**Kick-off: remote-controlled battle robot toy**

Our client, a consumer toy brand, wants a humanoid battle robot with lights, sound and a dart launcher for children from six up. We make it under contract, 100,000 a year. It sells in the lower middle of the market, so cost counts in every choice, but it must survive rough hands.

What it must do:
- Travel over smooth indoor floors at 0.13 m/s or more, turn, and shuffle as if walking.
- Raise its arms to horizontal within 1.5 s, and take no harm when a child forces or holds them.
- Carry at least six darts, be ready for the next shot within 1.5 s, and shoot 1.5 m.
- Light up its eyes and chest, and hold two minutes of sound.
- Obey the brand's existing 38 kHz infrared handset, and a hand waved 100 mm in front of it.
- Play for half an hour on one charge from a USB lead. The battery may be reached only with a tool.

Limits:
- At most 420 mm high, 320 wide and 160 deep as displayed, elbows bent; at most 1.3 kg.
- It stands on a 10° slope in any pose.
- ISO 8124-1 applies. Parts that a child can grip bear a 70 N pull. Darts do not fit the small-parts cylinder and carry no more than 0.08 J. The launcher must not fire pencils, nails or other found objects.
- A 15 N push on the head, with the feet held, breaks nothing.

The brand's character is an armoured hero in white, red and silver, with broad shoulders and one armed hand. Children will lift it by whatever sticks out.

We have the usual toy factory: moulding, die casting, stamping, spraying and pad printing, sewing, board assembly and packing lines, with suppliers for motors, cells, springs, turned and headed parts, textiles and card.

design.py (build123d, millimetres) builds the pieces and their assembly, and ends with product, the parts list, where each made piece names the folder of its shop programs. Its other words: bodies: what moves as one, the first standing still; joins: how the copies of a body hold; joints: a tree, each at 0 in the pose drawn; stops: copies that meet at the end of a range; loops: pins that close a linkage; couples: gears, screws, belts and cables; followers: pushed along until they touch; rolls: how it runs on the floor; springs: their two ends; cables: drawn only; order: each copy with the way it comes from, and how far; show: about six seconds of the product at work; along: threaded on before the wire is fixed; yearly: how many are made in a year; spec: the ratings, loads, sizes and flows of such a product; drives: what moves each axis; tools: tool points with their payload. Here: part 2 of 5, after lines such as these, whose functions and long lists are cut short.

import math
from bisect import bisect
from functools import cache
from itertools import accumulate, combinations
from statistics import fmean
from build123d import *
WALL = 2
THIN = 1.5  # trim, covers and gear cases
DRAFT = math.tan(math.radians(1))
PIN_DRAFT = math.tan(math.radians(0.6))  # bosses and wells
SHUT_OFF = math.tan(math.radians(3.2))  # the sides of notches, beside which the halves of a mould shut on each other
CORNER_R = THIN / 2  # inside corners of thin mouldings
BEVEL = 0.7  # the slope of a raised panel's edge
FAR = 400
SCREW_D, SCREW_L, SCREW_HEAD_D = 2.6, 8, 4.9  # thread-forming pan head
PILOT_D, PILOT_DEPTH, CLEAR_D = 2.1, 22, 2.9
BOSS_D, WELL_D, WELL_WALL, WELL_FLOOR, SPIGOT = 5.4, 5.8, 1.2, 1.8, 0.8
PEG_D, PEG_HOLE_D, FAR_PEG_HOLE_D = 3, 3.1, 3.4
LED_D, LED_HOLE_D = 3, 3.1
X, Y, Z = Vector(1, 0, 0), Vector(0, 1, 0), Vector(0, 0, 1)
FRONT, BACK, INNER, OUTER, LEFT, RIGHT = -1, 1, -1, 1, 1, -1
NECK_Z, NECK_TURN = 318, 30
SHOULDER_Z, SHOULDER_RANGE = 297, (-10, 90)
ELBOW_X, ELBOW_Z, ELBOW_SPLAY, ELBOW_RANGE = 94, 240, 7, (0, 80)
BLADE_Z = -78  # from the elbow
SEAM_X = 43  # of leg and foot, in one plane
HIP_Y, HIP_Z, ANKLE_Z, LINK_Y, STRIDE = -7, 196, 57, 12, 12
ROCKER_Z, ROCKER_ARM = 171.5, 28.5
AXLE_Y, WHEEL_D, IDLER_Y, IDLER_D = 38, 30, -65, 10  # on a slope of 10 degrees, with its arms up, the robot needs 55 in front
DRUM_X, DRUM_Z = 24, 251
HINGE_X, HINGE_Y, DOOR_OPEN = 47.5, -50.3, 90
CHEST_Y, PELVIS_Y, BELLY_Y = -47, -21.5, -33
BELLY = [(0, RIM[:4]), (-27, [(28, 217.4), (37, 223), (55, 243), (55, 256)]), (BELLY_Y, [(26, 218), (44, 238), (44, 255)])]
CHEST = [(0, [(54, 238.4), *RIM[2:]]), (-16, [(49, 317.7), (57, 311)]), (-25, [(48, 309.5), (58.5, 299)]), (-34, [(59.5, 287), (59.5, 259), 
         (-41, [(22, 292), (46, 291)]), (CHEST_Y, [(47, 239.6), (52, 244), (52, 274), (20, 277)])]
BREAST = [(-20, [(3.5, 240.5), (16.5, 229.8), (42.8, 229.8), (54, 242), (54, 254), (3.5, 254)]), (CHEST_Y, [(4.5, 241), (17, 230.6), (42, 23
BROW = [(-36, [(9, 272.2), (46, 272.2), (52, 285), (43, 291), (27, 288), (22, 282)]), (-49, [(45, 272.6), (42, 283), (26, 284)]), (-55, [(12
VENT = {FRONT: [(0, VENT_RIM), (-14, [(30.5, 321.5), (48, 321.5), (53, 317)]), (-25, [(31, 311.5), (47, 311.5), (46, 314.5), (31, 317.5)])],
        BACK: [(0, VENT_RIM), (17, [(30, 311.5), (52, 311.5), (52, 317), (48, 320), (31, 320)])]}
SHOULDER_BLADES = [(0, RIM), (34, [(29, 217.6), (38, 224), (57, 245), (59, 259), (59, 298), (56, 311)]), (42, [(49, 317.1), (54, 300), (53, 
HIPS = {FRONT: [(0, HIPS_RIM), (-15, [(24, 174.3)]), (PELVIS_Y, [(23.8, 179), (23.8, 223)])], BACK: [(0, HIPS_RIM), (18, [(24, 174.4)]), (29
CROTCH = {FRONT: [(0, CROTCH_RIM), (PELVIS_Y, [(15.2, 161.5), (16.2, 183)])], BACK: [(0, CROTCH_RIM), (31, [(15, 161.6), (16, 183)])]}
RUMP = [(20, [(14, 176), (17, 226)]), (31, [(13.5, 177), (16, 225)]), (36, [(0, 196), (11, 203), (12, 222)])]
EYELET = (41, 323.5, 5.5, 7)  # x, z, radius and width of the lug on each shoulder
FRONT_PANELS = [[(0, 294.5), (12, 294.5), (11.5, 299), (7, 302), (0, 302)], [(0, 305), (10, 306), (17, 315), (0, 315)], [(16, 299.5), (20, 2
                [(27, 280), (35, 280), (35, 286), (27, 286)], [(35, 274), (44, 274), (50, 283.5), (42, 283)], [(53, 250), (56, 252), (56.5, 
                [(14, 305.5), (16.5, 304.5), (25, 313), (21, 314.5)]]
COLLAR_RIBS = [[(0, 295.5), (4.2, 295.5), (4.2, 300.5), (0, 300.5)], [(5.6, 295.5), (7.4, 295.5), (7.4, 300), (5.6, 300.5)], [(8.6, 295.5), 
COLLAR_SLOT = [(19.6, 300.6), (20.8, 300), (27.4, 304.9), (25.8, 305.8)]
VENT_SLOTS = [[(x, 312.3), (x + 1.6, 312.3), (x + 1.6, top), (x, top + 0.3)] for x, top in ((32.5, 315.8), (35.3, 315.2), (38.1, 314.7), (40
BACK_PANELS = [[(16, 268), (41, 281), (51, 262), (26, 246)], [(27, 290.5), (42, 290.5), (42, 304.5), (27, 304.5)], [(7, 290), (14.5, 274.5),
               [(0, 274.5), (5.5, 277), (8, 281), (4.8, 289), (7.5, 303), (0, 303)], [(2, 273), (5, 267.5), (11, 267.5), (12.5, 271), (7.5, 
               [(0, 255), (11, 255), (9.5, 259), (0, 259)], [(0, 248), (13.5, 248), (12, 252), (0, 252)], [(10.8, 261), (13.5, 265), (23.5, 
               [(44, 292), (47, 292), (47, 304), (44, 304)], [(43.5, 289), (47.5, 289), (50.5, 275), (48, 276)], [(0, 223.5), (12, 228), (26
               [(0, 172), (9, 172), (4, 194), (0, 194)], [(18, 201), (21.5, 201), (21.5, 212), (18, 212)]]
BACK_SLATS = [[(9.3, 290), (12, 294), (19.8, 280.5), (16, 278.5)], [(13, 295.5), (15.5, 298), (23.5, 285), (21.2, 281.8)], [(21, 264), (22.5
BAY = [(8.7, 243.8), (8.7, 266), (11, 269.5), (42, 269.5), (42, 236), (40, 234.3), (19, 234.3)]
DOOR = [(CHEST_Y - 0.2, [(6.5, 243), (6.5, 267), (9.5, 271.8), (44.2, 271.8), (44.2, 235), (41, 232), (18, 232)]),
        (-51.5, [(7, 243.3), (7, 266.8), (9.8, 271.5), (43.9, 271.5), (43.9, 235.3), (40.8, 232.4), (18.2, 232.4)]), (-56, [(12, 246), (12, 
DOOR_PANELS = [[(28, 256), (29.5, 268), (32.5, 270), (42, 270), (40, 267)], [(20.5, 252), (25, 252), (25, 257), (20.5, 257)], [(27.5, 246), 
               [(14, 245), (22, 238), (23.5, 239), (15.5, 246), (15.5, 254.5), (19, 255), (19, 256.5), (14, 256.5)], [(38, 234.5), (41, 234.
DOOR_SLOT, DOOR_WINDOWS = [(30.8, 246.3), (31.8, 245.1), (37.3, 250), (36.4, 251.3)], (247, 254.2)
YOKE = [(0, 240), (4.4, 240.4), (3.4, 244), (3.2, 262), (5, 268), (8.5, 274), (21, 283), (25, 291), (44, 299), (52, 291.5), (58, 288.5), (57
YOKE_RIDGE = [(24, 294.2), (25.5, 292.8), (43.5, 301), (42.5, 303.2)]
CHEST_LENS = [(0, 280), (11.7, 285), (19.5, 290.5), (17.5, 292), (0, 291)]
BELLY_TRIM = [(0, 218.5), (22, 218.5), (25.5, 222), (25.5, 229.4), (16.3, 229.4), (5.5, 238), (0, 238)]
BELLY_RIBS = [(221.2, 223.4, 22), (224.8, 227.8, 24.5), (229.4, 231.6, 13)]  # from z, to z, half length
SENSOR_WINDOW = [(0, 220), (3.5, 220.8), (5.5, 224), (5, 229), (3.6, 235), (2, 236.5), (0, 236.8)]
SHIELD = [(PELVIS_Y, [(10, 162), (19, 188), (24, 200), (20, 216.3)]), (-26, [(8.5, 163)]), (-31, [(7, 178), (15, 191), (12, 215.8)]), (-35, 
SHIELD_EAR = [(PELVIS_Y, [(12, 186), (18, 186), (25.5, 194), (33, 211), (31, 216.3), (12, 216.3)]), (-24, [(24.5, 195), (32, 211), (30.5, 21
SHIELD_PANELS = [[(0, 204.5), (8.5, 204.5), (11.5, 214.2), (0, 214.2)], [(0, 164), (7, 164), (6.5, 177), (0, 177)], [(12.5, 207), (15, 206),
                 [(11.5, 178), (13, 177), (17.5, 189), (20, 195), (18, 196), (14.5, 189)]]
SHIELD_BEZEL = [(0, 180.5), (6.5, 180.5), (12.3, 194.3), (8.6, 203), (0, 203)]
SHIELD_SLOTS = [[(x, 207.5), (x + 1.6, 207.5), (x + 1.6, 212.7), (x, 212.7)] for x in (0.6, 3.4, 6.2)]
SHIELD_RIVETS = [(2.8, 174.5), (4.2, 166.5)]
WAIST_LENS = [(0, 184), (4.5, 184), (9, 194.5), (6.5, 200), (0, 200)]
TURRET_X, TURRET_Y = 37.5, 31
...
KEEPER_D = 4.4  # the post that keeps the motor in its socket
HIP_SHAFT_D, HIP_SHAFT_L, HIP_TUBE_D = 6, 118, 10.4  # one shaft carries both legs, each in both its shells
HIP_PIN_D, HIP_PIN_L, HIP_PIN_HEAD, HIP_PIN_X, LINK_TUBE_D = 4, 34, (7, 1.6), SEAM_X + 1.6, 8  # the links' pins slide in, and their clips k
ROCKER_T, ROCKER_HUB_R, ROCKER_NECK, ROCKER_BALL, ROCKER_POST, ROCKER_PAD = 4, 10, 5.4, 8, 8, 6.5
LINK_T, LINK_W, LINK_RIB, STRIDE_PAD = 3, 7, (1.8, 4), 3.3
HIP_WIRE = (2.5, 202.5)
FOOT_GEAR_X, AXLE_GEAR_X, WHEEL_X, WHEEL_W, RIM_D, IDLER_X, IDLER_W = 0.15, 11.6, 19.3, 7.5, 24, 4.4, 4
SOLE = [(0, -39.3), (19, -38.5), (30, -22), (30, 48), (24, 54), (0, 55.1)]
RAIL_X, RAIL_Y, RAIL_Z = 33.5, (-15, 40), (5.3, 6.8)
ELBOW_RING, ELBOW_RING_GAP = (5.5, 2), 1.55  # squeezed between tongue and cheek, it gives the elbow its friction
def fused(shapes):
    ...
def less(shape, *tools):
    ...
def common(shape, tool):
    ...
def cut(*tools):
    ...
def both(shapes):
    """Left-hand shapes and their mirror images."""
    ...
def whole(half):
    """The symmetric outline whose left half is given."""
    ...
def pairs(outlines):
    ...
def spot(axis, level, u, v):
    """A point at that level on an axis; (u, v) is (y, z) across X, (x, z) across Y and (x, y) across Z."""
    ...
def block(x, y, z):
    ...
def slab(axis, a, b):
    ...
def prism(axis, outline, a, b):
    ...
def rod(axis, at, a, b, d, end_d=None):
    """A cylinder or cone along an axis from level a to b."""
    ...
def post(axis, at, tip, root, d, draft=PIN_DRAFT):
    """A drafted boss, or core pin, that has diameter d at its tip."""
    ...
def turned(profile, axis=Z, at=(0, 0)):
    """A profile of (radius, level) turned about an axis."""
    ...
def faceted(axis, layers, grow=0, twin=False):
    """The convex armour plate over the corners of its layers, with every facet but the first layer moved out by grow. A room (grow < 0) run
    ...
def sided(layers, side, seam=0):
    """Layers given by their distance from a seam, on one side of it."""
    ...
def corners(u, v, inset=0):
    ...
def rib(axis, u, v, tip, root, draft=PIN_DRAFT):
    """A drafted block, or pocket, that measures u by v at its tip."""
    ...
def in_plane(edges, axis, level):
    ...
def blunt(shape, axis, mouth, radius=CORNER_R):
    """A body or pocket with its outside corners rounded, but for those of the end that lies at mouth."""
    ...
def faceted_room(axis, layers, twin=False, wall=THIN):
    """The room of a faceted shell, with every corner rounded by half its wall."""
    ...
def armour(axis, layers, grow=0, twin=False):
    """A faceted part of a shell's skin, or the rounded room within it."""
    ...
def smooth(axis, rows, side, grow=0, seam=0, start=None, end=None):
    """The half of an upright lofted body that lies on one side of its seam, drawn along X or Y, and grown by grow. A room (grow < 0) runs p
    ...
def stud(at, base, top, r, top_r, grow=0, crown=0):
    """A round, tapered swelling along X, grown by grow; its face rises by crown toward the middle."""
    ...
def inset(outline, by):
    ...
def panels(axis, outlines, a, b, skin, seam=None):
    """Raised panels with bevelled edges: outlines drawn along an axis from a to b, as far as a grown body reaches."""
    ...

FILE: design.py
def plate(axis, outline, a, b, skin):
    """The same with no more than draft on its edges, for trim that is a piece of its own."""
    by = DRAFT * abs(b - a) / 2
    return common(skin, Solid.make_loft([Wire.make_polygon([spot(axis, level, *p) for p in inset(outline, way * by)]) for level, way in ((a, -1), (b, 1))], ruled=True))


# ======================================================================== Skins: each link's outside (grow = 0), its room (-WALL) and the level of its panels
@cache
def torso_form(side, grow=0):
    middle = [BELLY, CHEST] if side == FRONT else [SHOULDER_BLADES, RUMP]
    flanks = [BREAST, BROW, VENT[side]] if side == FRONT else [VENT[side]]
    return fused([armour(Y, layers, grow, twin=True) for layers in (*middle, HIPS[side], CROTCH[side])] + both([armour(Y, layers, grow) for layers in flanks]))


@cache
def skull(side, grow=0):
    return smooth(Y, SKULL, side, grow, **SKULL_ENDS)


@cache
def head_form(side, grow=0):
    half = slab(Y, -side * 0.5 * (grow < 0), side * FAR)
    neck = rod(Z, (0, 0), NECK_FLANGE_Z - 1 - 3 * (grow < 0), 328, 2 * (NECK_R + grow))
    ears = both([stud((0, EAR_Z), 18, EAR_X, EAR_R + 2, EAR_R - 2.5, grow, 0.8)])
    return fused([skull(side, grow), faceted(Y, JAW[side], grow, twin=True), *(common(shape, half) for shape in (neck, *ears))])


@cache
def arm_form(side, grow=0):
    half = TONGUE_W / 2
    neck = faceted(Y, [(0, corners((-half, half), (-14, 20))), (side * 14, corners((-half, half), (-14, 20), 0.25))], grow)
    heel = [rib(Y, (-9, 9), (-TONGUE_R - 0.55 - grow, 1), TONGUE_R - 0.5 + grow, -1)] * (side == BACK)  # stops the forearm when it is straight
    tongue = common(neck, fused([rod(X, (0, 0), -10, 10, 2 * (TONGUE_R + grow)), rib(Y, (-9, 9), (0, 21), side * (9 + grow), -side), *heel]))
    z, r, top = ARM_DISC
    disc = common(stud((0, z), top - 12, top, r + 5, r - 4, grow, 0.8), slab(Y, -side * 0.5 * (grow < 0), side * FAR))
    if grow == -WALL:
        tongue = blunt(tongue, Y, -side * 0.5, WALL / 2)
    return fused([armour(Y, sided(layers, side), grow) for layers in (ARM_ROOT, PAULDRON, BICEPS)] + [tongue.moved(elbow_place(LEFT, 0)), disc])


@cache
def wing_form(side, grow=0):
    return fused([faceted(Y, sided(layers, side), grow) for layers in (WING, WING_TIP)])


def elbow_place(hand, bend):
    return Pos(hand * ELBOW_X, 0, ELBOW_Z) * Rot(0, -hand * ELBOW_SPLAY, 0) * Rot(-bend, 0, 0)


@cache
def forearm_body(hand, side, grow=0):
    body = smooth(X, FOREARM[hand], side, grow, start=(3, "flat"), end=(14, "dome"))
    if side == INNER:
        return body
    body = less(body, slab(X, FOREARM_FLAT + grow, FAR)).solid()
    return body.fillet(WALL / 2, in_plane(body.edges(), X, FOREARM_FLAT + grow)) if grow == -WALL else body


@cache
def forearm_form(hand, side, grow=0):
    strap = [(0, corners((-11, 11), (-24, 0))), (CHEEK_X - 1, corners((-10, 10), (-23, -1)))]
    cheeks = [stud((0, 0), 0, side * CHEEK_X, CHEEK_R, CHEEK_R - 0.8, grow), *[stud((0, BLADE_Z), 0, side * FORK_HUB_X, FORK_HUB_R + 1, FORK_HUB_R - 1.5, grow)] * (hand == RIGHT)]
    if grow == -WALL:
        cheeks = [blunt(cheek, X, -side * 0.5, WALL / 2) for cheek in cheeks]
    return fused([forearm_body(hand, side, grow), *cheeks, *(armour(X, sided(layers, side), grow) for layers in [strap] + [FORK] * (hand == RIGHT))])


@cache
def fist_form(side, grow=0):
    wrist = [(0, corners((-7, 7), (WRIST_Z - 7, WRIST_Z + 4.6))), (7, corners((-7, 7), (WRIST_Z - 7, WRIST_Z + 4.6), 0.15))]
    return fused([faceted(X, sided(layers, side), grow) for layers in (FIST, THUMB, wrist)])


@cache
def thigh(side, grow=0):
    body = smooth(X, THIGH, side, grow, SEAM_X, **THIGH_ENDS)
    if side == OUTER:
        return less(body, slab(X, THIGH_OUTER_X + grow, FAR))
    ledge = lambda drop: [(-40, LEDGE_Z - drop - 2), (HIP_Y, LEDGE_Z - drop), (40, LEDGE_Z - drop - 3), (40, 230), (-40, 230)]
    return less(body, faceted(X, [(0, ledge(1)), (THIGH_INNER_X, ledge(0))], -grow))


@cache
def shin(side, grow=0):
    body = smooth(X, SHIN, side, grow, SEAM_X, **SHIN_ENDS)
    return less(body, slab(X, CALF_X + grow, FAR)) if side == OUTER else body


@cache
def leg_form(side, grow=0):
    y, z, r, reach = KNEE_DISC
    return fused([thigh(side, grow), shin(side, grow), faceted(X, sided(KNEE, side, SEAM_X), grow), stud((y, z), SEAM_X + side * 12, SEAM_X + side * reach, r + 0.6, r - 0.6, grow),
                  stud((ROLL_Y, ROLL_Z), SEAM_X, SEAM_X + side * ROLL_HALF[side], ROLL_R - 1.5, ROLL_R - 2.3, grow)])


@cache
def foot_form(side, grow=0):
    y, z, r, reach = FOOT_DISC
    neck = [(0, corners((HIP_Y - 7, 10), (38, ANKLE_Z))), (ANKLE_HALF - 0.5, corners((HIP_Y - 7, 10), (38, ANKLE_Z), 0.3))]
    return fused([armour(X, sided(layers, side, SEAM_X), grow) for layers in (FOOT, TOE, INSTEP, ANKLE_BLOCK, neck)]
                 + [stud((HIP_Y, ANKLE_Z), SEAM_X, SEAM_X + side * ANKLE_HALF, ANKLE_R, ANKLE_R - 0.3, grow), stud((y, z), SEAM_X + side * 28, SEAM_X + side * (reach - 1.5), r + 0.6, r - 0.4, grow)])


@cache
def pod_form(grow=0):
    return fused([faceted(X, sided(layers, OUTER, THIGH_OUTER_X), grow) for layers in (POD, POD_FIN)])


@cache
def pod_room():
    return fused([faceted_room(X, sided(layers, OUTER, THIGH_OUTER_X)) for layers in (POD, POD_FIN)])


@cache
def shield_form(grow=0):
    return fused([faceted(Y, SHIELD, grow, twin=True), *both([faceted(Y, SHIELD_EAR, grow)])])


@cache
def turret_form(grow=0):
    return fused([faceted(Z, layers, grow, twin=True) for layers in (TURRET_FOOT, TURRET_TOWER)])


@cache
def shoulder_box_form(side, grow=0):
    top = LID_X if side == OUTER else CASE_X
    rooms = (tip_radius(OUTPUT_TEETH) + CORNER_R, *[tip_radius(WHEEL_TEETH) + 0.55] * 2)
    wheels = [stud(at, WORM_X, top, r + THIN + 0.25, r + THIN, grow) for at, r in zip(SHOULDER_SHAFTS, rooms)]
    around = lambda half, z, inset=0: corners((WORM_Y - half, WORM_Y + half), z, inset)
    worm_z, motor_z = (SHOULDER_MOTOR_Z - 3, WORM_Z + 7), (SHOULDER_MOTOR_Z - MOTOR_L - THIN - 0.2, SHOULDER_MOTOR_Z + THIN + 0.2)
    worm = [(0, around(5.9, worm_z)), (5.8, around(5.9, worm_z, 0.15))]
    motor = [(0, around(11.7, motor_z)), (4.5, around(11.4, motor_z, 0.05)), (9.1, around(8.4, motor_z, 0.1))]
    housings, cradle = [*wheels, faceted(X, sided(worm, side, WORM_X), grow)], faceted(X, sided(motor, side, WORM_X), grow)
    radius, mouth = CORNER_R + THIN + grow, WORM_X - side * 0.5 * (grow < 0)
    along_can = set(cradle.edges().filter_by(Axis.Z)) - set(in_plane(cradle.edges(), X, mouth))
    return fused([*(blunt(shape, X, mouth, radius) for shape in housings), cradle.fillet(radius, along_can)])


# ======================================================================== Screwed shells. A screw is (u, v, level); side is where its well opens.
def bosses(axis, side, screws):
    return [post(axis, at, level, level - side * 60, BOSS_D) for *at, level in screws]


def pilots(axis, side, screws, room=None, depth=SCREW_L):
    """Pilot holes with a lead-in, cored down to the wall of a room if one is given."""
    holes = []
    for *at, level in screws:
        mouth = spot(axis, level, *at)
        walls = [(p - mouth).dot(axis * -side) for p, _ in room.find_intersection_points(Axis(mouth, axis * -side))] if room else [depth + 1]
        deep = min(max(max(walls) - 1, SCREW_L - 1), PILOT_DEPTH)
        holes.append(turned([(0, level + side), (CLEAR_D / 2, level + side), (CLEAR_D / 2, level), (PILOT_D / 2, level - side * 0.5), (PILOT_D / 2 - PIN_DRAFT * deep, level - side * deep), (0, level - side * deep)], axis, at))
    return holes


def well_bosses(axis, side, screws, draft=PIN_DRAFT):
    return [post(axis, at, level - side * SPIGOT, level + side * 70, WELL_D + 2 * WELL_WALL, draft) for *at, level in screws]


def wells(axis, side, screws, draft=PIN_DRAFT):
    """The well for the head, the clear hole, and the recess in which the other half's boss locates."""
    profile = [(0, -SPIGOT), (BOSS_D / 2 + 0.3, -SPIGOT), (BOSS_D / 2 + 0.1, 0), (CLEAR_D / 2, 0), (CLEAR_D / 2, WELL_FLOOR), (WELL_D / 2, WELL_FLOOR), (WELL_D / 2 + 70 * draft, WELL_FLOOR + 70), (0, WELL_FLOOR + 70)]
    return [turned([(r, level + side * h) for r, h in profile], axis, at) for *at, level in screws]


def hollow(room, inside, axis, side, seam=0):
    """Hollows the half shell in hand, leaving the bosses and ribs inside it, also where they reach over the seam."""
    cut(less(room, *inside) if inside else room)
    over = [common(f, slab(axis, seam + side * 0.4, -side * FAR)) for f in inside if min(side * (p.dot(axis) - seam) for p in (f.bounding_box().min, f.bounding_box().max)) < -0.01]
    if over:
        add(over)


def pegs(axis, places, tip, root):
    """Drafted pegs with a lead-in."""
    r, way = PEG_D / 2 - 0.03, math.copysign(1, root - tip)
    return [turned([(0, tip), (r - 0.3, tip), (r, tip + way * 0.4), (r + PIN_DRAFT * abs(root - tip), root), (0, root)], axis, at) for at in places]


def peg_holes(axis, places, a, b, d=PEG_HOLE_D):
    return [rod(axis, at, a, b, d) for at in places]


def flanks(places):
    """Places on the left and their twins on the right."""
    return [(way * u, *rest) for u, *rest in places for way in ((1, -1) if u else (1,))]


# ======================================================================== Gear teeth
def tooth_shift(teeth):
    return SHIFT if teeth == PINION_TEETH else -SHIFT


def tip_radius(teeth):
    return MODULE * (teeth / 2 + 1 + tooth_shift(teeth))


def polar(r, degrees):
    return (r * math.cos(math.radians(degrees)), r * math.sin(math.radians(degrees)))


@cache
def gear_sketch(teeth, z=0):
    """Involute teeth, the first on +X."""
    pitch, angle, shift = MODULE * teeth / 2, math.radians(PRESSURE_ANGLE), tooth_shift(teeth)
    base, tip, root = pitch * math.cos(angle), tip_radius(teeth), pitch - MODULE * (1.25 - shift)
    involute = lambda a: math.tan(a) - a
    half = lambda r: math.degrees((math.pi / 2 + 2 * shift * math.tan(angle)) / teeth - BACKLASH / 4 / pitch + involute(angle) - involute(math.acos(min(base / r, 1))))
    foot = max(base, root)
    at = lambda k, way, r: Vector(*polar(r, 360 * k / teeth + way * half(r)), z)
    edges = []
    for k in range(teeth):
        edges += [Edge.make_three_point_arc(*(at(k, way, r) for r in (foot, (foot + tip) / 2, tip))) for way in (-1, 1)]
        edges += [Edge.make_line(at(k, -1, tip), at(k, 1, tip)), Edge.make_line(at(k, 1, root), at(k + 1, -1, root))]
        edges += [Edge.make_line(at(k, way, root), at(k, way, foot)) for way in (-1, 1) if foot > root]
    face = Face(Wire.combine(edges)[0])
    return face if face.normal_at().Z > 0 else -face


# ======================================================================== Head
def neck_flange(side):
    ring = turned([(NECK_R - 2.5, NECK_FLANGE_Z - WALL - 0.1), (NECK_FLANGE_R, NECK_FLANGE_Z - WALL + 0.4), (NECK_FLANGE_R, NECK_FLANGE_Z - 0.15), (NECK_R - 2.5, NECK_FLANGE_Z + 0.25)])
    collar = turned([(NECK_R - 1, NECK_Z), (NECK_R + 2, NECK_Z + 0.25), (NECK_R + 1.5, NECK_Z + 5.5), (NECK_R - 1, NECK_Z + 5.5)])
    gate_pad = rib(Y, (NECK_R - 1, NECK_R + 1.4), (NECK_FLANGE_Z - WALL - 0.15, NECK_FLANGE_Z - 1), side * 2, 0)
    return [*(common(shape, slab(Y, 0, side * FAR)) for shape in (ring, collar)), gate_pad]


def head_trim(side):
    button = common(stud((0, EAR_Z), EAR_X - 1, EAR_X + 1, 4.4, 3.2, crown=0.4), slab(Y, 0, side * FAR))
    return [faceted(Y, CREST[side], twin=True), *both([faceted(Y, HORN[side]), button]), *neck_flange(side)]


def eyes(play):
    return both([faceted(Y, [(EYE_BAR_Y + 0.5, inset(EYE, -0.1 - play)), (-26, inset(EYE, 0.15 - play))])])


@cache
def make_head_front():
    with BuildPart() as part:
        add(head_form(FRONT))
        add(panels(Y, pairs(HELMET_PANELS), -5, -40, skull(FRONT, 1.7)))  # helmet and cheek guards
        add(panels(Y, pairs(FACE_PANELS), -5, -40, skull(FRONT, 0.8)))  # visors, mouth and jaw
        add([*head_trim(FRONT), faceted(Y, NOSE, twin=True), faceted(Y, CHIN, twin=True)])
        add([panels(Y, [whole(BROW_DROP)], -5, -40, skull(FRONT, 2.5)), common(faceted(Y, JAW[FRONT], 0.6, twin=True), fused([prism(Y, o, -3, -20) for o in pairs([JAW_MARK])]))])
        eye_screw = [(0, EYE_Z, EYE_BAR_Y)]
        hollow(head_form(FRONT, -WALL), bosses(Y, BACK, HEAD_SCREWS + eye_screw), Y, FRONT)
        cut(*pilots(Y, BACK, HEAD_SCREWS + eye_screw, skull(FRONT, -WALL)), *eyes(0.15))
    return part.part


@cache
def make_head_back():
    with BuildPart() as part:
        add(head_form(BACK))
        add(panels(Y, pairs(NAPE_PANELS), 5, 40, skull(BACK, 0.8)))
        add(head_trim(BACK))
        add(both([rib(Y, (NECK_R + 1.6, NECK_LUG_R), (NECK_FLANGE_Z - WALL + 0.1, NECK_FLANGE_Z - 0.1), NECK_LUG_L, 0)]))  # lugs that end the head's turn
        seat = turned([(SPEAKER_D / 2 - 1.2, 30), (SPEAKER_D / 2 - 1, SPEAKER_Y), (SPEAKER_D / 2 + 0.1, SPEAKER_Y), (SPEAKER_D / 2 + 0.15, SPEAKER_Y - 2.5), (SPEAKER_D / 2 + 1.3, SPEAKER_Y - 2.5), (SPEAKER_D / 2 + 1.5, 30)], Y, (0, SPEAKER_Z))
        hollow(head_form(BACK, -WALL), [*well_bosses(Y, BACK, HEAD_SCREWS, DRAFT), seat], Y, BACK)
        cut(*wells(Y, BACK, HEAD_SCREWS, DRAFT), *peg_holes(Y, SOUND_HOLES, SPEAKER_Y, 40, 1.8))
    return part.part


@cache
def make_eye_lens():
    with BuildPart() as part:
        add(common(skull(FRONT, -0.4), fused(eyes(0))))
        add(prism(Y, corners((-17.5, 17.5), (EYE_Z - 4.5, EYE_Z + 4.5)), EYE_BAR_Y, EYE_BAR_Y + WELL_FLOOR))
        cut(rod(Y, (0, EYE_Z), EYE_BAR_Y - 1, 0, CLEAR_D), *(post(Y, at, EYE_BAR_Y - 6, 0, LED_D + 0.03) for at in flanks([(EYE_X, EYE_Z)])))
    return part.part


# ======================================================================== Torso
def neck_stop():
    """The rib whose end a lug of the head meets."""
    z = (NECK_FLANGE_Z - WALL, NECK_Z - 1)
    (x0, y0), (x1, y1) = (polar(r, -NECK_TURN) for r in (NECK_FLANGE_R + 0.5, NECK_LUG_R + 0.4))
    return faceted(Y, [(-30, corners((x0, x1), z, -0.25)), (y1, [(x1, h) for h in z]), (y0, [(x0, h) for h in z])])


def cam_room():
    """The cam of the shoulder hub moves out into this recess while the clutch slips."""
    x = OUTPUT_X + CAM_TOP + CLUTCH_H + 0.2
    return turned([(0, x - 3), (CAM_R + 0.4, x - 3), (CAM_R + 0.4, x), (0, x + 0.25)], X, (0, SHOULDER_Z))


def detector_ribs():
    """Two ribs hold the position switch of a shoulder; a third, between its legs, backs it."""
    x, half = (DETECTOR_X - DETECTOR[1] / 2 + 0.1, 64), DETECTOR[0] / 2
    return [rib(Y, x, (SHOULDER_Z + dz - 0.6, SHOULDER_Z + dz + 0.6), tip, 50) for dz, tip in ((-half - 0.65, DETECTOR_Y - 5), (0, DETECTOR_Y), (half + 0.65, DETECTOR_Y - 5))]


def neck_notch():
    return rod(Z, (0, 0), NECK_FLANGE_Z, NECK_Z + 1, 2 * NECK_R + 0.5)


def shoulder_notch():
    return rod(X, (0, SHOULDER_Z), 56.9, 64, HUB_D + 0.15)


def hip_notch(side):
    """The hip block's seat, which widens toward the seam, and the way for the wires."""
    tube_y, r = (HIP_Y, HIP_TUBE_D / 2 + 0.1) if side == FRONT else (LINK_Y, LINK_TUBE_D / 2 + 0.1)
    wires = [rib(Y, (21, 27), (HIP_Z, HIP_WIRE[1] + 3), HIP_WIRE[0] + 3, -1, SHUT_OFF)] * (side == BACK)
    return fused([rod(X, (tube_y, HIP_Z), 21, 27, 2 * r), rib(Y, (21, 27), (HIP_Z - r, HIP_Z + r), tube_y, -side, SHUT_OFF), *wires])


def rocker_notch(side):
    return rib(Y, (12, 16.7), (ROCKER_Z - ROCKER_T / 2 - 0.25, ROCKER_Z + ROCKER_T / 2 + 0.25), HIP_Y + side * 9.4, -side, SHUT_OFF)


def torso_notches(side):
    """What is cut out of the seam."""
    return [neck_notch(), *both([shoulder_notch(), hip_notch(side), rocker_notch(side)])]


def hatch_half(y):
    """Half the width of the hatch, which widens toward the back."""
    return HATCH_X + SHUT_OFF * y


def hatch_opening():
    return rib(Y, (-HATCH_X, HATCH_X), (HATCH_Z[0] - 3, HATCH_Z[1] + 0.3 - SHUT_OFF * (HATCH_Y - WALL)), 0, HATCH_Y + 6, SHUT_OFF)


def battery_bay():
    """The sides and roof of the bay, and the ribs that carry its pad. The hip block brings its front wall."""
    (width, depth, _), (y, z) = BATTERY, BATTERY_AT
    x, front, top = width / 2 + 0.5, y - depth / 2 - 0.1, BATTERY_ROOF_Z + 1.3
    return [*both([rib(Y, (x, x + 1.3), (z + 0.6, top), front, 40)]), rib(Y, (-x - 1.3, x + 1.3), (BATTERY_ROOF_Z, top), front, 40),
            *(rib(Y, (at - 0.6, at + 0.6), (z + 11, top - 0.5), y + depth / 2 + 0.1 + BATTERY_PAD[1], 40) for at in BATTERY_RIBS)]


def eyelets(side):
    x, z, r, w = EYELET
    lug = turned([(0, x - w / 2), (r - 3, x - w / 2), (r, x - w / 2 + 1.2), (r, x + w / 2 - 1.2), (r - 3, x + w / 2), (0, x + w / 2)], X, (0, z))
    return both([common(lug, slab(Y, 0, side * FAR))])


def eyelet_rooms():
    x, z, r, w = EYELET
    return both([turned([(0, x - 2), (r - 3.3, x - 2), (r - THIN, x - 1.2), (r - THIN, x + 1.2), (r - 3.3, x + 2), (0, x + 2)], X, (0, z))])


def chest_knuckles():
    r = CHEST_KNUCKLE_R
    foot = lambda z: rib(Y, (HINGE_X - r - 0.05, HINGE_X + r + 0.05), z, HINGE_Y, -8 if z[0] < DRUM_Z else -36)
    return both([s for z in CHEST_KNUCKLES for s in (rod(Z, (HINGE_X, HINGE_Y), *z, 2 * r), foot(z))])


def knuckle_window(z, floor):
    """A window in the front of a hinge's knuckle, whose floor lies so far from the pin's axis."""
    return rib(Y, (HINGE_X - 0.8, HINGE_X + 0.8), (z - 1.5, z + 1.5), HINGE_Y - floor, HINGE_Y - 4)

def door_ring_seats():
    """Open to the front: the door pushes its ring home as it goes in."""
    r, top = DOOR_RING[0] / 2 + DOOR_RING[1] + 0.05, CHEST_KNUCKLES[0][1]
    z = (top - DOOR_RING_SEAT, top + 0.5)
    return both([rod(Z, (HINGE_X, HINGE_Y), *z, 2 * r), prism(Z, [(HINGE_X + way * (r + wider), y) for way, wider, y in ((1, 0, HINGE_Y), (1, 0.1, HINGE_Y - 4), (-1, 0.1, HINGE_Y - 4), (-1, 0, HINGE_Y))], *z)])


def hinge_holes():
    """The pin's tip is a slip fit in the lower knuckle; its knurl is pressed into the upper one, which has a lead-in."""
    (z0, z1), (z2, z3), r = *CHEST_KNUCKLES, (HINGE_PIN[0] - HINGE_PRESS) / 2
    return both([rod(Z, (HINGE_X, HINGE_Y), z0 - 0.5, z1 + 0.5, HINGE_PIN[0] + 0.1), turned([(0, z2 - 0.5), (r, z2 - 0.5), (r, z3 - 0.35), (r + 0.35, z3), (r + 0.35, z3 + 0.5), (0, z3 + 0.5)], Z, (HINGE_X, HINGE_Y))])


SENSOR_SCREWS = [(x, SENSOR_BOARD_AT[1] + z, SENSOR_BOARD_AT[0] - BOARD_T) for x, z in SENSOR_BOARD_HOLES]
BOARD_SCREWS = [(x, MAIN_BOARD_AT[1] + z, MAIN_BOARD_AT[0]) for x, z in MAIN_BOARD_HOLES]


def shrunk(outline, by):
    """An outline drawn in toward its middle by about so much."""
    middle = [(min(c) + max(c)) / 2 for c in zip(*outline)]
    return [tuple(m + (p - m) * (1 - by / (max(c) - m)) for p, m, c in zip(point, middle, zip(*outline))) for point in outline]


@cache
def make_torso_front():
    screws = TORSO_SCREWS + LAUNCHER_MOUNTS + flanks(SHOULDER_MOUNTS) + SENSOR_SCREWS
    with BuildPart() as part:
        add(torso_form(FRONT))
        add(panels(Y, pairs(FRONT_PANELS), -12, -70, torso_form(FRONT, 0.9)))
        add([*eyelets(FRONT), *chest_knuckles(), panels(Y, pairs(COLLAR_RIBS), -12, -70, chest(1.7))])
        cut(less(fused([prism(Y, slot, -12, -40) for slot in pairs(VENT_SLOTS)]), torso_form(FRONT, -0.7)))
        cut(less(fused([prism(Y, slot, -12, -50) for slot in pairs([COLLAR_SLOT])]), chest(0.2)), *both([knuckle_window(sum(CHEST_KNUCKLES[1]) / 2, CHEST_KNUCKLE_R - 0.8)]))
        hollow(torso_form(FRONT, -WALL), [*bosses(Y, BACK, screws), *both([neck_stop()]), post(Y, (0, CHEST_LED[1]), CHEST_LED[0], -60, 6)], Y, FRONT)
        cut(*torso_notches(FRONT), *eyelet_rooms(), *both([cam_room()]))
        cut(*both([prism(Y, BAY, CHEST_Y + WALL + 0.5, -60)]), prism(Y, shrunk(whole(SENSOR_WINDOW), 1.3), -28, -34))
        cut(*pilots(Y, BACK, screws, torso_form(FRONT, -WALL)), *hinge_holes(), *door_ring_seats())
        cut(*peg_holes(Y, YOKE_PEGS[:1] + BELLY_PEGS, -26, -60), *peg_holes(Y, YOKE_PEGS[1:], -26, -60, FAR_PEG_HOLE_D))
        cut(*peg_holes(Y, [(0, CHEST_LED[1]), (0, WAIST_LED[1])], -15, -60, LED_HOLE_D), *peg_holes(Y, [s[:2] for s in SHIELD_SCREWS], -15, -30, CLEAR_D))
    return part.part


def turret_holes(hand):
    return [rod(Z, (hand * TURRET_X + dx, TURRET_Y), NECK_Z - 3.2, NECK_Z + 1, d) for dx, d in ((0, LED_HOLE_D + 0.1), (TURRET_PEG_X, PEG_D + 0.3), (-TURRET_PEG_X, PEG_D + 0.3))]


@cache
def make_torso_back():
    around = lambda gap: ((-SWITCH_BODY[0] / 2 - gap, SWITCH_BODY[0] / 2 + gap), (SWITCH_Z - SWITCH_BODY[2] / 2 - gap, SWITCH_Z + SWITCH_BODY[2] / 2 + gap))
    switch_seat = less(rib(Y, *around(1.3), SWITCH_Y - 3, 50), rib(Y, *around(0.05), SWITCH_Y + 0.01, SWITCH_Y - 4))
    motor_keeper = post(Y, (0, LAUNCHER_MOTOR_Z), PLATE_BACK + MOTOR_L + MOTOR_TAIL[1] + 0.3, 50, KEEPER_D)  # it reaches through the main board
    knob_x, knob_z = (SWITCH_KNOB[0] + SWITCH_TRAVEL) / 2 + 0.4, SWITCH_KNOB[0] / 2 + 0.3
    with BuildPart() as part:
        add(torso_form(BACK))
        add(panels(Y, pairs(BACK_PANELS), 15, 70, torso_form(BACK, 1.4)))
        add([*eyelets(BACK), panels(Y, pairs(BACK_SLATS), 15, 70, faceted(Y, SHOULDER_BLADES, 2.1, twin=True))])
        hollow(torso_form(BACK, -WALL), [*both(well_bosses(Y, BACK, TORSO_SCREWS[::2])), *bosses(Y, FRONT, BOARD_SCREWS), *battery_bay(), switch_seat, *both([faceted(Y, [(60, inset(WELL_TIE, -0.6)), (0, WELL_TIE)])]),
                                         *both(detector_ribs()), motor_keeper], Y, BACK)
        cut(*torso_notches(BACK), *eyelet_rooms(), *both([cam_room()]), hatch_opening(), post(Y, (0, LAUNCHER_MOTOR_Z), SWITCH_Y - 1, 30, 2))
        cut(*both([rib(Y, (LID_X - 1, DETECTOR_X + DETECTOR[1] / 2 + 0.05), (SHOULDER_Z - DETECTOR[0] / 2 - 0.05, SHOULDER_Z + DETECTOR[0] / 2 + 0.05), DETECTOR_Y, CAM_R - 1)]))
        cut(*wells(Y, BACK, TORSO_SCREWS), *pilots(Y, FRONT, BOARD_SCREWS, depth=7), *turret_holes(LEFT), *turret_holes(RIGHT))
        cut(prism(Y, corners((-knob_x, knob_x), (SWITCH_Z - knob_z, SWITCH_Z + knob_z)), SWITCH_Y - 1, 60))
    return part.part


def door_hole():
    return rod(Z, (HINGE_X, HINGE_Y), DOOR_KNUCKLE[0] - 0.5, DOOR_KNUCKLE[1] + 0.5, HINGE_PIN[0] + 0.2)


@cache
def make_left_door():
    low, high = DOOR_KNUCKLE
    with BuildPart() as part:
        add(faceted(Y, DOOR))
        add(panels(Y, DOOR_PANELS, CHEST_Y - 2, -70, faceted(Y, DOOR, 0.8)))
        add(turned([(0, low), (HINGE_R - 0.6, low), (HINGE_R, low + 0.6), (HINGE_R, high - 0.4), (HINGE_R - 0.4, high), (0, high)], Z, (HINGE_X, HINGE_Y)))  # its chamfer rides over the ring
        add(block((HINGE_X - 4.5, HINGE_X), (HINGE_Y - 1, CHEST_Y - 0.6), (low + 0.6, high - 0.4)))
        add(block((HINGE_X, HINGE_X + CHEST_Y - HINGE_Y), (HINGE_Y - HINGE_R + 0.1, HINGE_Y), (low + 0.6, high - 0.4)))  # the heel that meets the chest when open
        cut(less(prism(Y, DOOR_SLOT, CHEST_Y - 2, -70), faceted(Y, DOOR, 0.1)))
        cut(faceted_room(Y, DOOR), door_hole(), *(knuckle_window(z, 0.3) for z in DOOR_WINDOWS))
    return part.part


def hinge_pin_profile():
    return pin_profile(*HINGE_PIN, HINGE_PIN_HEAD)


@cache
def make_hinge_pin():
    return revolved(hinge_pin_profile())


def chest(grow):
    return faceted(Y, CHEST, grow, twin=True)


@cache
def make_yoke():
    with BuildPart() as part:
        add(plate(Y, whole(YOKE), -15, -55, chest(2.4)))
        add(panels(Y, pairs([YOKE_RIDGE]), -15, -55, chest(3)))
        cut(chest(0), torso_form(FRONT))
        add([less(common(post(Y, at, -28 if at[0] else CHEST_Y + 3, -60, PEG_D - 0.1), chest(1)), chest(-2.5)) for at in YOKE_PEGS])
    return part.part


@cache
def make_chest_lens():
    with BuildPart() as part:
        add(plate(Y, whole(CHEST_LENS), -25, -50, chest(2)))
        cut(chest(0))
    return part.part


def window_gate_room():
    x, z = max(SENSOR_WINDOW)
    return rib(Y, (x - 1, x + GATE_ROOM), (z - GATE_ROOM, z + GATE_ROOM), BELLY_Y - 1, BELLY_Y + 1, SHUT_OFF)  # in the trim's back, for the vestige of the window's gate


@cache
def make_belly_trim():
    with BuildPart() as part:
        add(prism(Y, whole(BELLY_TRIM), BELLY_Y, BELLY_Y - THIN))
        add([faceted(Y, [(BELLY_Y - THIN, [(half, z0), (half, z1)]), (BELLY_Y - 3.2, [(half * 0.5, z0 + 0.5), (half * 0.5, z1 - 0.5)])], twin=True) for z0, z1, half in BELLY_RIBS])
        add(pegs(Y, BELLY_PEGS, BELLY_Y + 2.5, BELLY_Y))
        cut(prism(Y, shrunk(whole(SENSOR_WINDOW), -0.15), BELLY_Y + 1, -50), window_gate_room())
    return part.part


def window_form(grow=0):
    outline = whole(SENSOR_WINDOW)
    return faceted(Y, [(BELLY_Y, outline), (BELLY_Y - 3.5, shrunk(outline, 0.25)), (BELLY_Y - 5.5, shrunk(outline, 2.2))], grow)


@cache
def make_sensor_window():
    with BuildPart() as part:
        add(window_form())
        cut(window_form(-1.3))
    return part.part


@cache
def make_pelvis_shield():
    with BuildPart() as part:
        add(shield_form())
        add(panels(Y, pairs(SHIELD_PANELS), PELVIS_Y - 1, -50, shield_form(0.9)))
        add(panels(Y, [whole(SHIELD_BEZEL)], PELVIS_Y - 1, -50, faceted(Y, SHIELD, 1.3, twin=True)))
        add(common(shield_form(1.5), fused([rod(Y, at, PELVIS_Y - 1, -50, 2.4) for at in flanks(SHIELD_RIVETS)])))
        cut(less(fused([prism(Y, o, PELVIS_Y - 1, -50) for o in pairs(SHIELD_SLOTS)]), shield_form(0.2)))
        hollow(shield_form(-WALL), bosses(Y, BACK, SHIELD_SCREWS), Y, FRONT, PELVIS_Y)
        cut(less(prism(Y, shrunk(whole(WAIST_LENS), -0.1), -25, -50), shield_form(-0.5)))  # the seat of the lens
        cut(prism(Y, shrunk(whole(WAIST_LENS), 1.5), -25, -50), *pilots(Y, BACK, SHIELD_SCREWS, depth=7))
    return part.part


@cache
def make_waist_lens():
    with BuildPart() as part:
        add(plate(Y, whole(WAIST_LENS), -25, -38, shield_form(1)))
        cut(shield_form(-0.5))
    return part.part


@cache
def make_turret():
    with BuildPart() as part:
        add(turret_form())
        add(both([faceted(Z, TURRET_FIN)]))
        add([faceted(Z, [(8, corners((x - 1, x + 1), (-8.2, 8.6))), (24, corners((x - 0.8, x + 0.8), (-5.3, 6.3)))]) for x in (-2.6, 2.6)])
        hollow(fused([faceted_room(Z, layers, twin=True) for layers in (TURRET_FOOT, TURRET_TOWER)]), both([rib(Z, (TURRET_PEG_X - 1.7, 12), (-1.7, 1.7), 0, 12, DRAFT)]), Z, 1)
        add(pegs(Z, flanks([(TURRET_PEG_X, 0)]), -2.8, 0))
    return part.part


@cache
def make_battery_cover():
    (floor, top), screw, foot, plate_y = HATCH_Z, (0, HATCH_SCREW_Z), BATTERY_AT[1] - 0.1, HATCH_Y - WELL_FLOOR
    x = hatch_half(plate_y) - 0.15
    with BuildPart() as part:
        add(common(rib(Y, (-x, x), (floor, floor + 1.3), 0.15, HATCH_Y), prism(Z, whole([(HATCH_X - 0.15, 0), (x, plate_y), (x, HATCH_Y)]), 0, FAR)))
        add(block((-x, x), (plate_y, HATCH_Y), (floor, top + 0.15)))
        add([post(Y, screw, HATCH_POST[1], HATCH_Y, 2 * (foot - HATCH_SCREW_Z) - 0.3), rib(Y, (-2.8, 2.8), (floor + 0.5, HATCH_SCREW_Z), HATCH_POST[1], HATCH_Y)])
        add(both([rib(Y, HATCH_RIB_X, (floor + 0.5, high), tip, HATCH_Y) for high, tip in ((foot - 0.15, BATTERY_WALL_Y + 1.5), (floor + 2.9, 0.15))]))  # the pack stands on these ribs
        add(both([prism(X, [(0.5, floor + 1.45), (-2.2, floor + 1.45), (-2.8, floor + 1.9), (-2.8, floor + 2.9), (0.5, floor + 2.9)], *HATCH_RIB_X)]))  # tongues, which go over the front shell's floor
        add(both([rib(Y, (4, x - 1.2), (HATCH_SCREW_Z + dz - 0.7, HATCH_SCREW_Z + dz + 0.7), HATCH_Y + 0.7, HATCH_Y, BEVEL / 2) for dz in (-2.6, 1.4)]))  # grip ribs
        cut(post(Y, screw, HATCH_SEAT, HATCH_Y + 1, 5.3), rod(Y, screw, HATCH_POST[1], HATCH_Y, CLEAR_D), post(Y, screw, HATCH_SEAT - WELL_FLOOR, HATCH_POST[1] - 1, 4.8))
    return part.part


# ======================================================================== Arms
def arm_notches():
    return [rod(X, (0, SHOULDER_Z), 60, 66, HUB_D + 0.2), rod(X, (0, 0), -9, 9, BOSS_D + 0.55).moved(elbow_place(LEFT, 0))]


def upper_arm(side):
    ear_x, ear_z = [OUTPUT_X + h for h in HUB_EAR], (SHOULDER_Z - HUB_EAR_W / 2, SHOULDER_Z + HUB_EAR_W / 2)
    wider = lambda span, by: (span[0] - by, span[1] + by)
    socket = less(rib(Y, (62, ear_x[1] + 1.7), wider(ear_z, 1.7), side * (HUB_D / 2 + 0.4), side * 30), rib(Y, wider(ear_x, 0.1), wider(ear_z, 0.08), side * (HUB_EAR_R + GATE_ROOM), 0))
    with BuildPart() as part:
        add(arm_form(side))
        add(panels(Y, ARM_PANELS, side * 3, side * 40, arm_form(side, 1)))
        hollow(arm_form(side, -WALL), [socket, *(well_bosses if side == BACK else bosses)(Y, BACK, ARM_SCREWS)], Y, side)
        cut(*arm_notches(), *peg_holes(Y, WING_PEGS, side * 12, side * 30, WING_PEG_D + 0.2))
        cut(*(wells(Y, BACK, ARM_SCREWS) if side == BACK else pilots(Y, BACK, ARM_SCREWS, arm_form(side, -WALL))))
    return part.part


@cache
def make_left_arm_front():
    return upper_arm(FRONT)


@cache
def make_left_arm_back():
    return upper_arm(BACK)


def wing_notch(side):
    return faceted(Y, [(-side, inset(WING_ROOM, -SHUT_OFF * (WING_ROOM_DEPTH + 1))), (side * WING_ROOM_DEPTH, WING_ROOM)])


def wing_pegs(side):
    """Hollow pegs with a lead-in, whose shoulders seat on the flat of the upper arm."""
    seat, root = ARM_ROOT[-1][0] + 0.1, WING[-1][0]
    tip, r, shoulder, core = seat - WALL - 1, WING_PEG_D / 2, WING_PEG_SHOULDER_D / 2, WING_PEG_CORE_D / 2
    profile = [(core, root), (core + PIN_DRAFT * (root - tip), tip), (r - 0.35, tip), (r - DRAFT * (seat - tip - 0.4), tip + 0.4), (r, seat), (shoulder, seat), (shoulder + DRAFT * (root - seat), root)]
    return [common(turned([(radius, side * depth) for radius, depth in profile], Y, at), wing_form(side, -WALL / 2)) for at in WING_PEGS]


def wing(side):
    with BuildPart() as part:
        add(wing_form(side))
        add(panels(Y, WING_PANELS, side * 3, side * 40, wing_form(side, 0.9)))
        add(common(wing_form(side, 1.5), fused([rod(Y, at, side * 3, side * 40, 2.6) for at in WING_RIVETS])))
        add([faceted(Y, [(0, corners((x - 1.1, x + 1.1), (z - 3.5, z + 1))), (side * 9, corners((x - 0.9, x + 0.9), (z - 3.3, z - 1.2)))]) for x, z in WING_RIBS])
        hollow(wing_form(side, -WALL), (well_bosses if side == BACK else bosses)(Y, BACK, WING_SCREWS), Y, side)
        cut(wing_notch(side))
        add(wing_pegs(side))
        cut(*(wells(Y, BACK, WING_SCREWS) if side == BACK else pilots(Y, BACK, WING_SCREWS, wing_form(side, -WALL))))
    return part.part


@cache
def make_left_wing_front():
    return wing(FRONT)


@cache
def make_left_wing_back():
    return wing(BACK)


def forearm_notches(hand, side):
    """The slot for the elbow's tongue, and the wrist's opening or the slot for the blade wheel."""
    elbow = rib(X, (-30, 30), (-TONGUE_R - 0.7, 20), side * (TONGUE_W / 2 + 0.5), -side, SHUT_OFF)
    if hand == LEFT:
        return [elbow, rib(X, (-7.1, 7.1), (WRIST_Z - 2, WRIST_Z + 4), side * 7.15, -side, SHUT_OFF)]
    return [elbow, post(X, (0, BLADE_Z), side * (BLADE_HALF + 0.8), -side, 2 * BLADE_R + 2, SHUT_OFF)]


def forearm(hand, side):
    """Drawn as a left forearm; the right one is its mirror image."""
    screws = FOREARM_SCREWS[hand]
    with BuildPart() as part:
        add(forearm_form(hand, side))
        if side == INNER:
            add(panels(X, [[(y, z + 4 * (hand == RIGHT)) for y, z in o] for o in FOREARM_PANELS], -5, -40, forearm_body(hand, side, 0.9)))
        for way, outlines in ((FRONT, [FOREARM_BAND, FOREARM_FRONT[hand]]), (BACK, FOREARM_RIBS)):
            add(panels(Y, [[(side * dx, z) for dx, z in outline] for outline in outlines], way * 5, way * 40, forearm_body(hand, side, 0.9), 0))
        shoulders = [post(X, (0, 0), TONGUE_W / 2 + ELBOW_RING_GAP, 30, 9)] + [post(X, (0, BLADE_Z), BLADE_HALF + 0.3, 30, 8)] * (hand == RIGHT)
        inside = well_bosses(X, INNER, screws) if side == INNER else bosses(X, INNER, screws) + shoulders
        cut(*(less(notch, *inside) for notch in forearm_notches(hand, side)))
        hollow(forearm_form(hand, side, -WALL), [*inside, rib(X, (-25, 25), (-TONGUE_R - 2.3, -TONGUE_R + 2), 0, side * 30)], X, side)  # the floor of the elbow's slot
        cut(*(wells(X, INNER, screws) if side == INNER else pilots(X, INNER, screws, forearm_form(hand, side, -WALL)) + peg_holes(X, FOREARM_PEGS, 15, 30)))
    return part.part


@cache
def make_left_forearm_inner():
    return forearm(LEFT, INNER)


@cache
def make_left_forearm_outer():
    return forearm(LEFT, OUTER)


def plate_form(grow=0):
    return faceted(X, sided(FOREARM_PLATE, OUTER, FOREARM_FLAT), grow)


@cache
def make_left_forearm_plate():
    with BuildPart() as part:
        add(plate_form())
        add(panels(X, [[(-6, -26), (5, -26), (5, -36), (1, -45), (-4, -45), (-6, -37)]], FOREARM_FLAT + 1, 40, plate_form(0.8)))
        hollow(faceted_room(X, sided(FOREARM_PLATE, OUTER, FOREARM_FLAT)), pegs(X, FOREARM_PEGS, FOREARM_FLAT - 2.8, 40), X, OUTER, FOREARM_FLAT)
    return part.part


def fist(side):
    with BuildPart() as part:
        add(fist_form(side))
        for y in FINGER_Y:
            finger = lambda inset, z: corners((y - FINGER_W / 2 + inset, y + FINGER_W / 2 - inset), z)
            add(faceted(X, sided([(0, finger(0, (FINGER_END, -79))), (10.5, finger(0.2, (FINGER_END + 0.4, -79.3))), (14.5, finger(0.7, (FINGER_END + 4.5, -81)))], side)))
            add(faceted(X, sided([(0, finger(0.3, (FINGER_END - 0.8, -86))), (4, finger(0.4, (FINGER_END - 0.7, -86.1))), (5, finger(0.9, (FINGER_END + 0.6, -86.2)))], side)))  # its middle joint
        add(rib(X, (-9, 9), (WRIST_Z + WALL + 0.45, WRIST_Z + 4.4), side * 6.5, 0))  # the flange that the forearm traps
        hollow(fist_form(side, -WALL), (well_bosses if side == INNER else bosses)(X, INNER, FIST_SCREWS), X, side)
        cut(*(wells(X, INNER, FIST_SCREWS) if side == INNER else pilots(X, INNER, FIST_SCREWS, fist_form(side, -WALL)) + peg_holes(X, [WRIST_BLADE_PEG], 10, 20)))
    return part.part


@cache
def make_fist_inner():
    return fist(INNER)


@cache
def make_fist_outer():
    return fist(OUTER)


@cache
def make_wrist_blade():
    x = FIST[-1][0]
    with BuildPart() as part:
        add(faceted(X, [(x, WRIST_BLADE), (x + 2, shrunk(WRIST_BLADE, 0.2)), (x + 3.6, shrunk(WRIST_BLADE, 2.8))]))
        add(pegs(X, [WRIST_BLADE_PEG], x - 2.5, x))
    return part.part


def hooks(table, x, by=0):
    points = inset([polar(r, a + k * 360 / BLADES) for k in range(BLADES) for r, a in table], by)
    return Face(Wire([Edge.make_spline([Vector(x, *p) for p in points], periodic=True, parameters=list(range(len(points) + 1)))]))


def blade_room(side, grow=0):
    return Solid.make_loft([hooks(BLADE_CROWN, side * x, by - grow).outer_wire() for x, by in ((-0.5, 0), (BLADE_HALF - WALL + grow, 0.2))], ruled=True)


def blade_bore(side):
    return post(X, (0, 0), side * (BLADE_HALF + 0.5), -side, BOSS_D + 0.55)


def blade_half(side):
    between = [(r + (s - r) * 0.1, a + (b - a) * 0.1) for (r, a), (s, b) in zip(BLADE_HOOK, BLADE_CROWN)]
    with BuildPart() as part:
        loft([hooks(BLADE_HOOK, 0), hooks(between, side * 3.8), hooks(BLADE_CROWN, side * BLADE_HALF)], ruled=True)
        dowels = pegs(X, BLADE_PEGS, 2.5, -9) if side == INNER else [post(X, at, 0, 9, PEG_D + 2.6) for at in BLADE_PEGS]
        hollow(blade_room(side), [post(X, (0, 0), 0, side * 9, 9), *dowels], X, side)
        cut(*(prism(X, [polar(r, a + k * 360 / BLADES) for r, a in BLADE_GROOVE], side * (BLADE_HALF - 0.6), side * (BLADE_HALF + 1)) for k in range(BLADES)))
        cut(blade_bore(side), *(peg_holes(X, BLADE_PEGS, -1, 2.9) if side == OUTER else []))
    return part.part


@cache
def make_blade_wheel_inner():
    return blade_half(INNER)


@cache
def make_blade_wheel_outer():
    return blade_half(OUTER)


# ======================================================================== Legs
def leg_notches(side):
    hem = lambda drop: [*((y, z - drop) for y, z in SHIN_HEM), (60, 30), (-30, 30)]
    below = Solid.make_loft([Wire.make_polygon([(SEAM_X + side * dx, y, z) for y, z in hem(dx * DRAFT)]) for dx in (-1, 45)], ruled=True)
    return [below, rib(X, (-30, HIP_Y - 5), (40, ANKLE_Z + 7), SEAM_X + side * (ANKLE_HALF + 0.3), SEAM_X - side, SHUT_OFF)]


def stride_slot():
    """The slot in the thigh for the link's pin: its ends stop the stride."""
    path = Edge.make_three_point_arc(*(Vector(THIGH_INNER_X - 1, HIP_Y + y, HIP_Z + z) for y, z in (polar(LINK_Y - HIP_Y, a) for a in (-STRIDE + 0.7, 0, STRIDE - 0.7))))
    ends = [rod(X, tuple(p)[1:], THIGH_INNER_X - 1, THIGH_INNER_X + STRIDE_PAD + 1, HIP_PIN_D + 0.5) for p in (path @ 0, path @ 1)]
    ring = turned([(LINK_Y - HIP_Y + dr, THIGH_INNER_X + dx) for dr, dx in corners((-HIP_PIN_D / 2 - 0.24, HIP_PIN_D / 2 + 0.24), (-1, STRIDE_PAD + 1))], X, (HIP_Y, HIP_Z))
    return [*ends, common(ring, prism(X, [(HIP_Y, HIP_Z), *((HIP_Y + y, HIP_Z + z) for y, z in (polar(40, a) for a in (-STRIDE + 0.7, STRIDE - 0.7)))], 0, 40))]


def hip_bearing(mouth, end):
    """A bore for the hip shaft, with a lead-in."""
    r = HIP_SHAFT_D / 2 + 0.1
    return turned([(0, mouth - 1), (r + 0.9, mouth - 1), (r + 0.9, mouth), (r + PIN_DRAFT * (end - mouth), mouth + 0.8), (r, end), (0, end)], X, (HIP_Y, HIP_Z))


def rocker_slot():
    half = ROCKER_BALL / 2 + 0.08
    return rib(X, (HIP_Y - half, HIP_Y + half), (LEDGE_Z + 0.4, ROCKER_Z + 3.2), THIGH_INNER_X + ROCKER_PAD + 0.5, THIGH_INNER_X - 1)


def from_seam(side, outlines):
    return [[(SEAM_X + side * dx, z) for dx, z in outline] for outline in outlines]

def knee_trim(side):
    """The bellows of the knee, the cap of its disc, and the ribs of the knee roll."""
    y, z, r, reach = KNEE_DISC
    (front, _), (back, _) = KNEE[0][1][:2]
    fold = lambda h: [(front - 1, h - 0.4), (front + 0.7, h - 1.3), (back - 0.7, h - 1.3), (back + 1, h - 0.4), (back + 1, h + 0.4), (back - 0.7, h + 1.3), (front + 0.7, h + 1.3), (front - 1, h + 0.4)]
    tread = [(-ROLL_R - 0.3, -1.3), (-ROLL_R + 3, -2.05), (-ROLL_R + 3, 2.05), (-ROLL_R - 0.3, 1.3)]
    ribs = [faceted(X, sided([(0, tread), (ROLL_HALF[side] - 1, inset(tread, 0.3))], side, SEAM_X)).moved(Pos(0, ROLL_Y, ROLL_Z) * Rot(a, 0, 0)) for a in range(-60, 61, 20)]
    return [*(faceted(X, sided([(0, fold(h)), (14.5, inset(fold(h), 0.16))], side, SEAM_X)) for h in KNEE_RIBS), stud((y, z), SEAM_X + side * (reach - 1), SEAM_X + side * (reach + 1.5), 5.5, 3), *ribs,
            stud((ROLL_Y, ROLL_Z), SEAM_X + side * 5, SEAM_X + side * ROLL_STEP[side][1], ROLL_STEP[side][0], ROLL_STEP[side][0] - 0.5)]


def leg(side):
    dome = lambda z, r: [(round(dx, 6), z + dz) for dx, dz in (polar(r, a) for a in range(-90, 91, 30))]
    with BuildPart() as part:
        add(leg_form(side))
        add([panels(Y, from_seam(side, [SHIN_PLATE]), 0, -40, shin(side, 1.1), SEAM_X), panels(Y, from_seam(side, [CALF_PLATE]), 14, 60, shin(side, 1.1), SEAM_X),
             panels(Y, from_seam(side, [HIP_PLATE] + [THIGH_STEP] * (side == INNER)), -8, -40, thigh(side, 0.8), SEAM_X), *knee_trim(side)])
        add([panels(Y, from_seam(side, [*SHIN_PADS, dome(*SHIN_DOME)]), 0, -40, shin(side, 2.1), SEAM_X), panels(Y, from_seam(side, [*CALF_PADS, dome(*CALF_DOME)]), 14, 60, shin(side, 2.1), SEAM_X),
             panels(Y, from_seam(side, [THIGH_BACK[side]]), 8, 40, thigh(side, 0.8), SEAM_X)])
        head_x, ball = HIP_PIN_X + HIP_PIN_HEAD[1] + 0.2, ROCKER_BALL / 2 + 0.1
        if side == INNER:
            add([panels(X, LEG_SIDE_PANELS[:1], SEAM_X - 10, 0, shin(side, 0.8)), panels(X, LEG_SIDE_PANELS[1:], SEAM_X - 10, 0, thigh(side, 1.6))])
            inside = [*well_bosses(X, INNER, LEG_SCREWS), post(X, (HIP_Y, HIP_Z), SEAM_X - 0.5, 20, HIP_TUBE_D), rib(X, (LINK_Y - 4, LINK_Y + 4), (182, 183.5), SEAM_X - LINK_T / 2 - 0.2, 20),
                      rib(X, (LINK_Y - 4.6, LINK_Y + 4), (HIP_Z - 9, HIP_Z + 9), THIGH_INNER_X + STRIDE_PAD, 20),  # the pad round the slot that stops the stride
                      rib(X, (HIP_Y - ball - 2.4, HIP_Y + ball + 2.4), (LEDGE_Z - 1.8, ROCKER_Z + 5.6), THIGH_INNER_X + ROCKER_PAD, THIGH_INNER_X)]  # the frame round the rocker's ball
        else:
            inside = [*bosses(X, INNER, LEG_SCREWS), post(X, (HIP_Y, HIP_Z), HIP_SHAFT_L / 2 - 8, 70, HIP_TUBE_D), rib(X, (LINK_Y - 0.8, LINK_Y + 0.8), (HIP_Z - 6, HIP_Z + 6), head_x, 70)]
        cut(*leg_notches(side))
        hollow(leg_form(side, -WALL), inside, X, side, SEAM_X)
        if side == INNER:
            cut(*wells(X, INNER, LEG_SCREWS), hip_bearing(THIGH_INNER_X, SEAM_X), rod(X, HIP_WIRE, THIGH_INNER_X - 1, THIGH_INNER_X + 3, 7.5), *stride_slot(),
                rocker_slot())
        else:
            cut(hip_bearing(HIP_SHAFT_L / 2 - 8, HIP_SHAFT_L / 2 + 0.6), *pilots(X, INNER, LEG_SCREWS, leg_form(side, -WALL)), *peg_holes(X, POD_PEGS, THIGH_OUTER_X - 3, 70), *peg_holes(X, [(CALF_Y, CALF_Z + dz) for dz in (-CALF_PEG, CALF_PEG)], CALF_X - 3, 90))
    return part.part


@cache
def make_left_leg_inner():
    return leg(INNER)


@cache
def make_left_leg_outer():
    return leg(OUTER)


def pod_slots():
    return [faceted(X, [(100, inset(slot, -0.4)), (THIGH_OUTER_X + 1, slot)]) for slot in POD_SLOTS]


@cache
def make_left_thigh_pod():
    with BuildPart() as part:
        add(pod_form())
        add(panels(X, POD_PANELS, THIGH_OUTER_X + 1, 100, pod_form(1.2)))
        hollow(pod_room(), pegs(X, POD_PEGS, THIGH_OUTER_X - 2.8, 100), X, OUTER, THIGH_OUTER_X)
        cut(*pod_slots())
    return part.part


@cache
def make_calf_cap():
    with BuildPart() as part:
        with BuildSketch(Plane.XZ):
            Polygon((CALF_R, 0), (CALF_R - 0.3, 2.5), (13, CALF_H - 1), (10.5, CALF_H), (9.5, CALF_H - 2.2), (4.5, CALF_H - 2.2), (3.5, CALF_H - 0.7), (0, CALF_H - 0.5),
                    (0, CALF_H - 3.7), (11, CALF_H - 3.7), (12.5, CALF_H - 2.8), (CALF_R - 1.8, 1.8), (CALF_R - 1.6, 0), align=None)
        revolve(axis=Axis.Z)
        add(pegs(Z, [(0, -CALF_PEG), (0, CALF_PEG)], -2.8, CALF_H - 3.3))
    return part.part


def foot_notches(side):
    """The opening for the sole plate, the idlers' pocket in the toe, and the slot for the link and the wires."""
    opening = [(SEAM_X + side * (x + 0.2 if x else -1), y + math.copysign(0.2 + (0.3 if x == 0 else 0), y)) for x, y in SOLE]
    x, z = (SEAM_X + side * (IDLER_X + 0.7), SEAM_X - side), (0, RAIL_Z[0] + 0.3)
    pocket = post(X, (IDLER_Y, IDLER_D / 2), *x, IDLER_D + 0.6, SHUT_OFF)
    return [prism(Z, opening, *z), pocket, prism(X, [(LINK_Y - 6, 70), (LINK_Y - 6, ANKLE_Z + 5), (LINK_Y + 5.5, ANKLE_Z + 5), (LINK_Y + 15, ANKLE_Z - 3), (LINK_Y + 15, 70)], SEAM_X + side * 2.4, SEAM_X - side)]


def toe_mouth():
    (y, z, _), (start, end) = FOOT_SCREWS[1], TOE_MOUTH
    plane = Plane((SEAM_X - end, y, z), x_dir=X, z_dir=(-Y).rotate(Axis.X, -TOE_MOUTH_TILT))
    return Solid.extrude(Face(Wire(Edge.make_ellipse(end - start, WELL_D / 2, plane))), plane.z_dir * WELL_D)
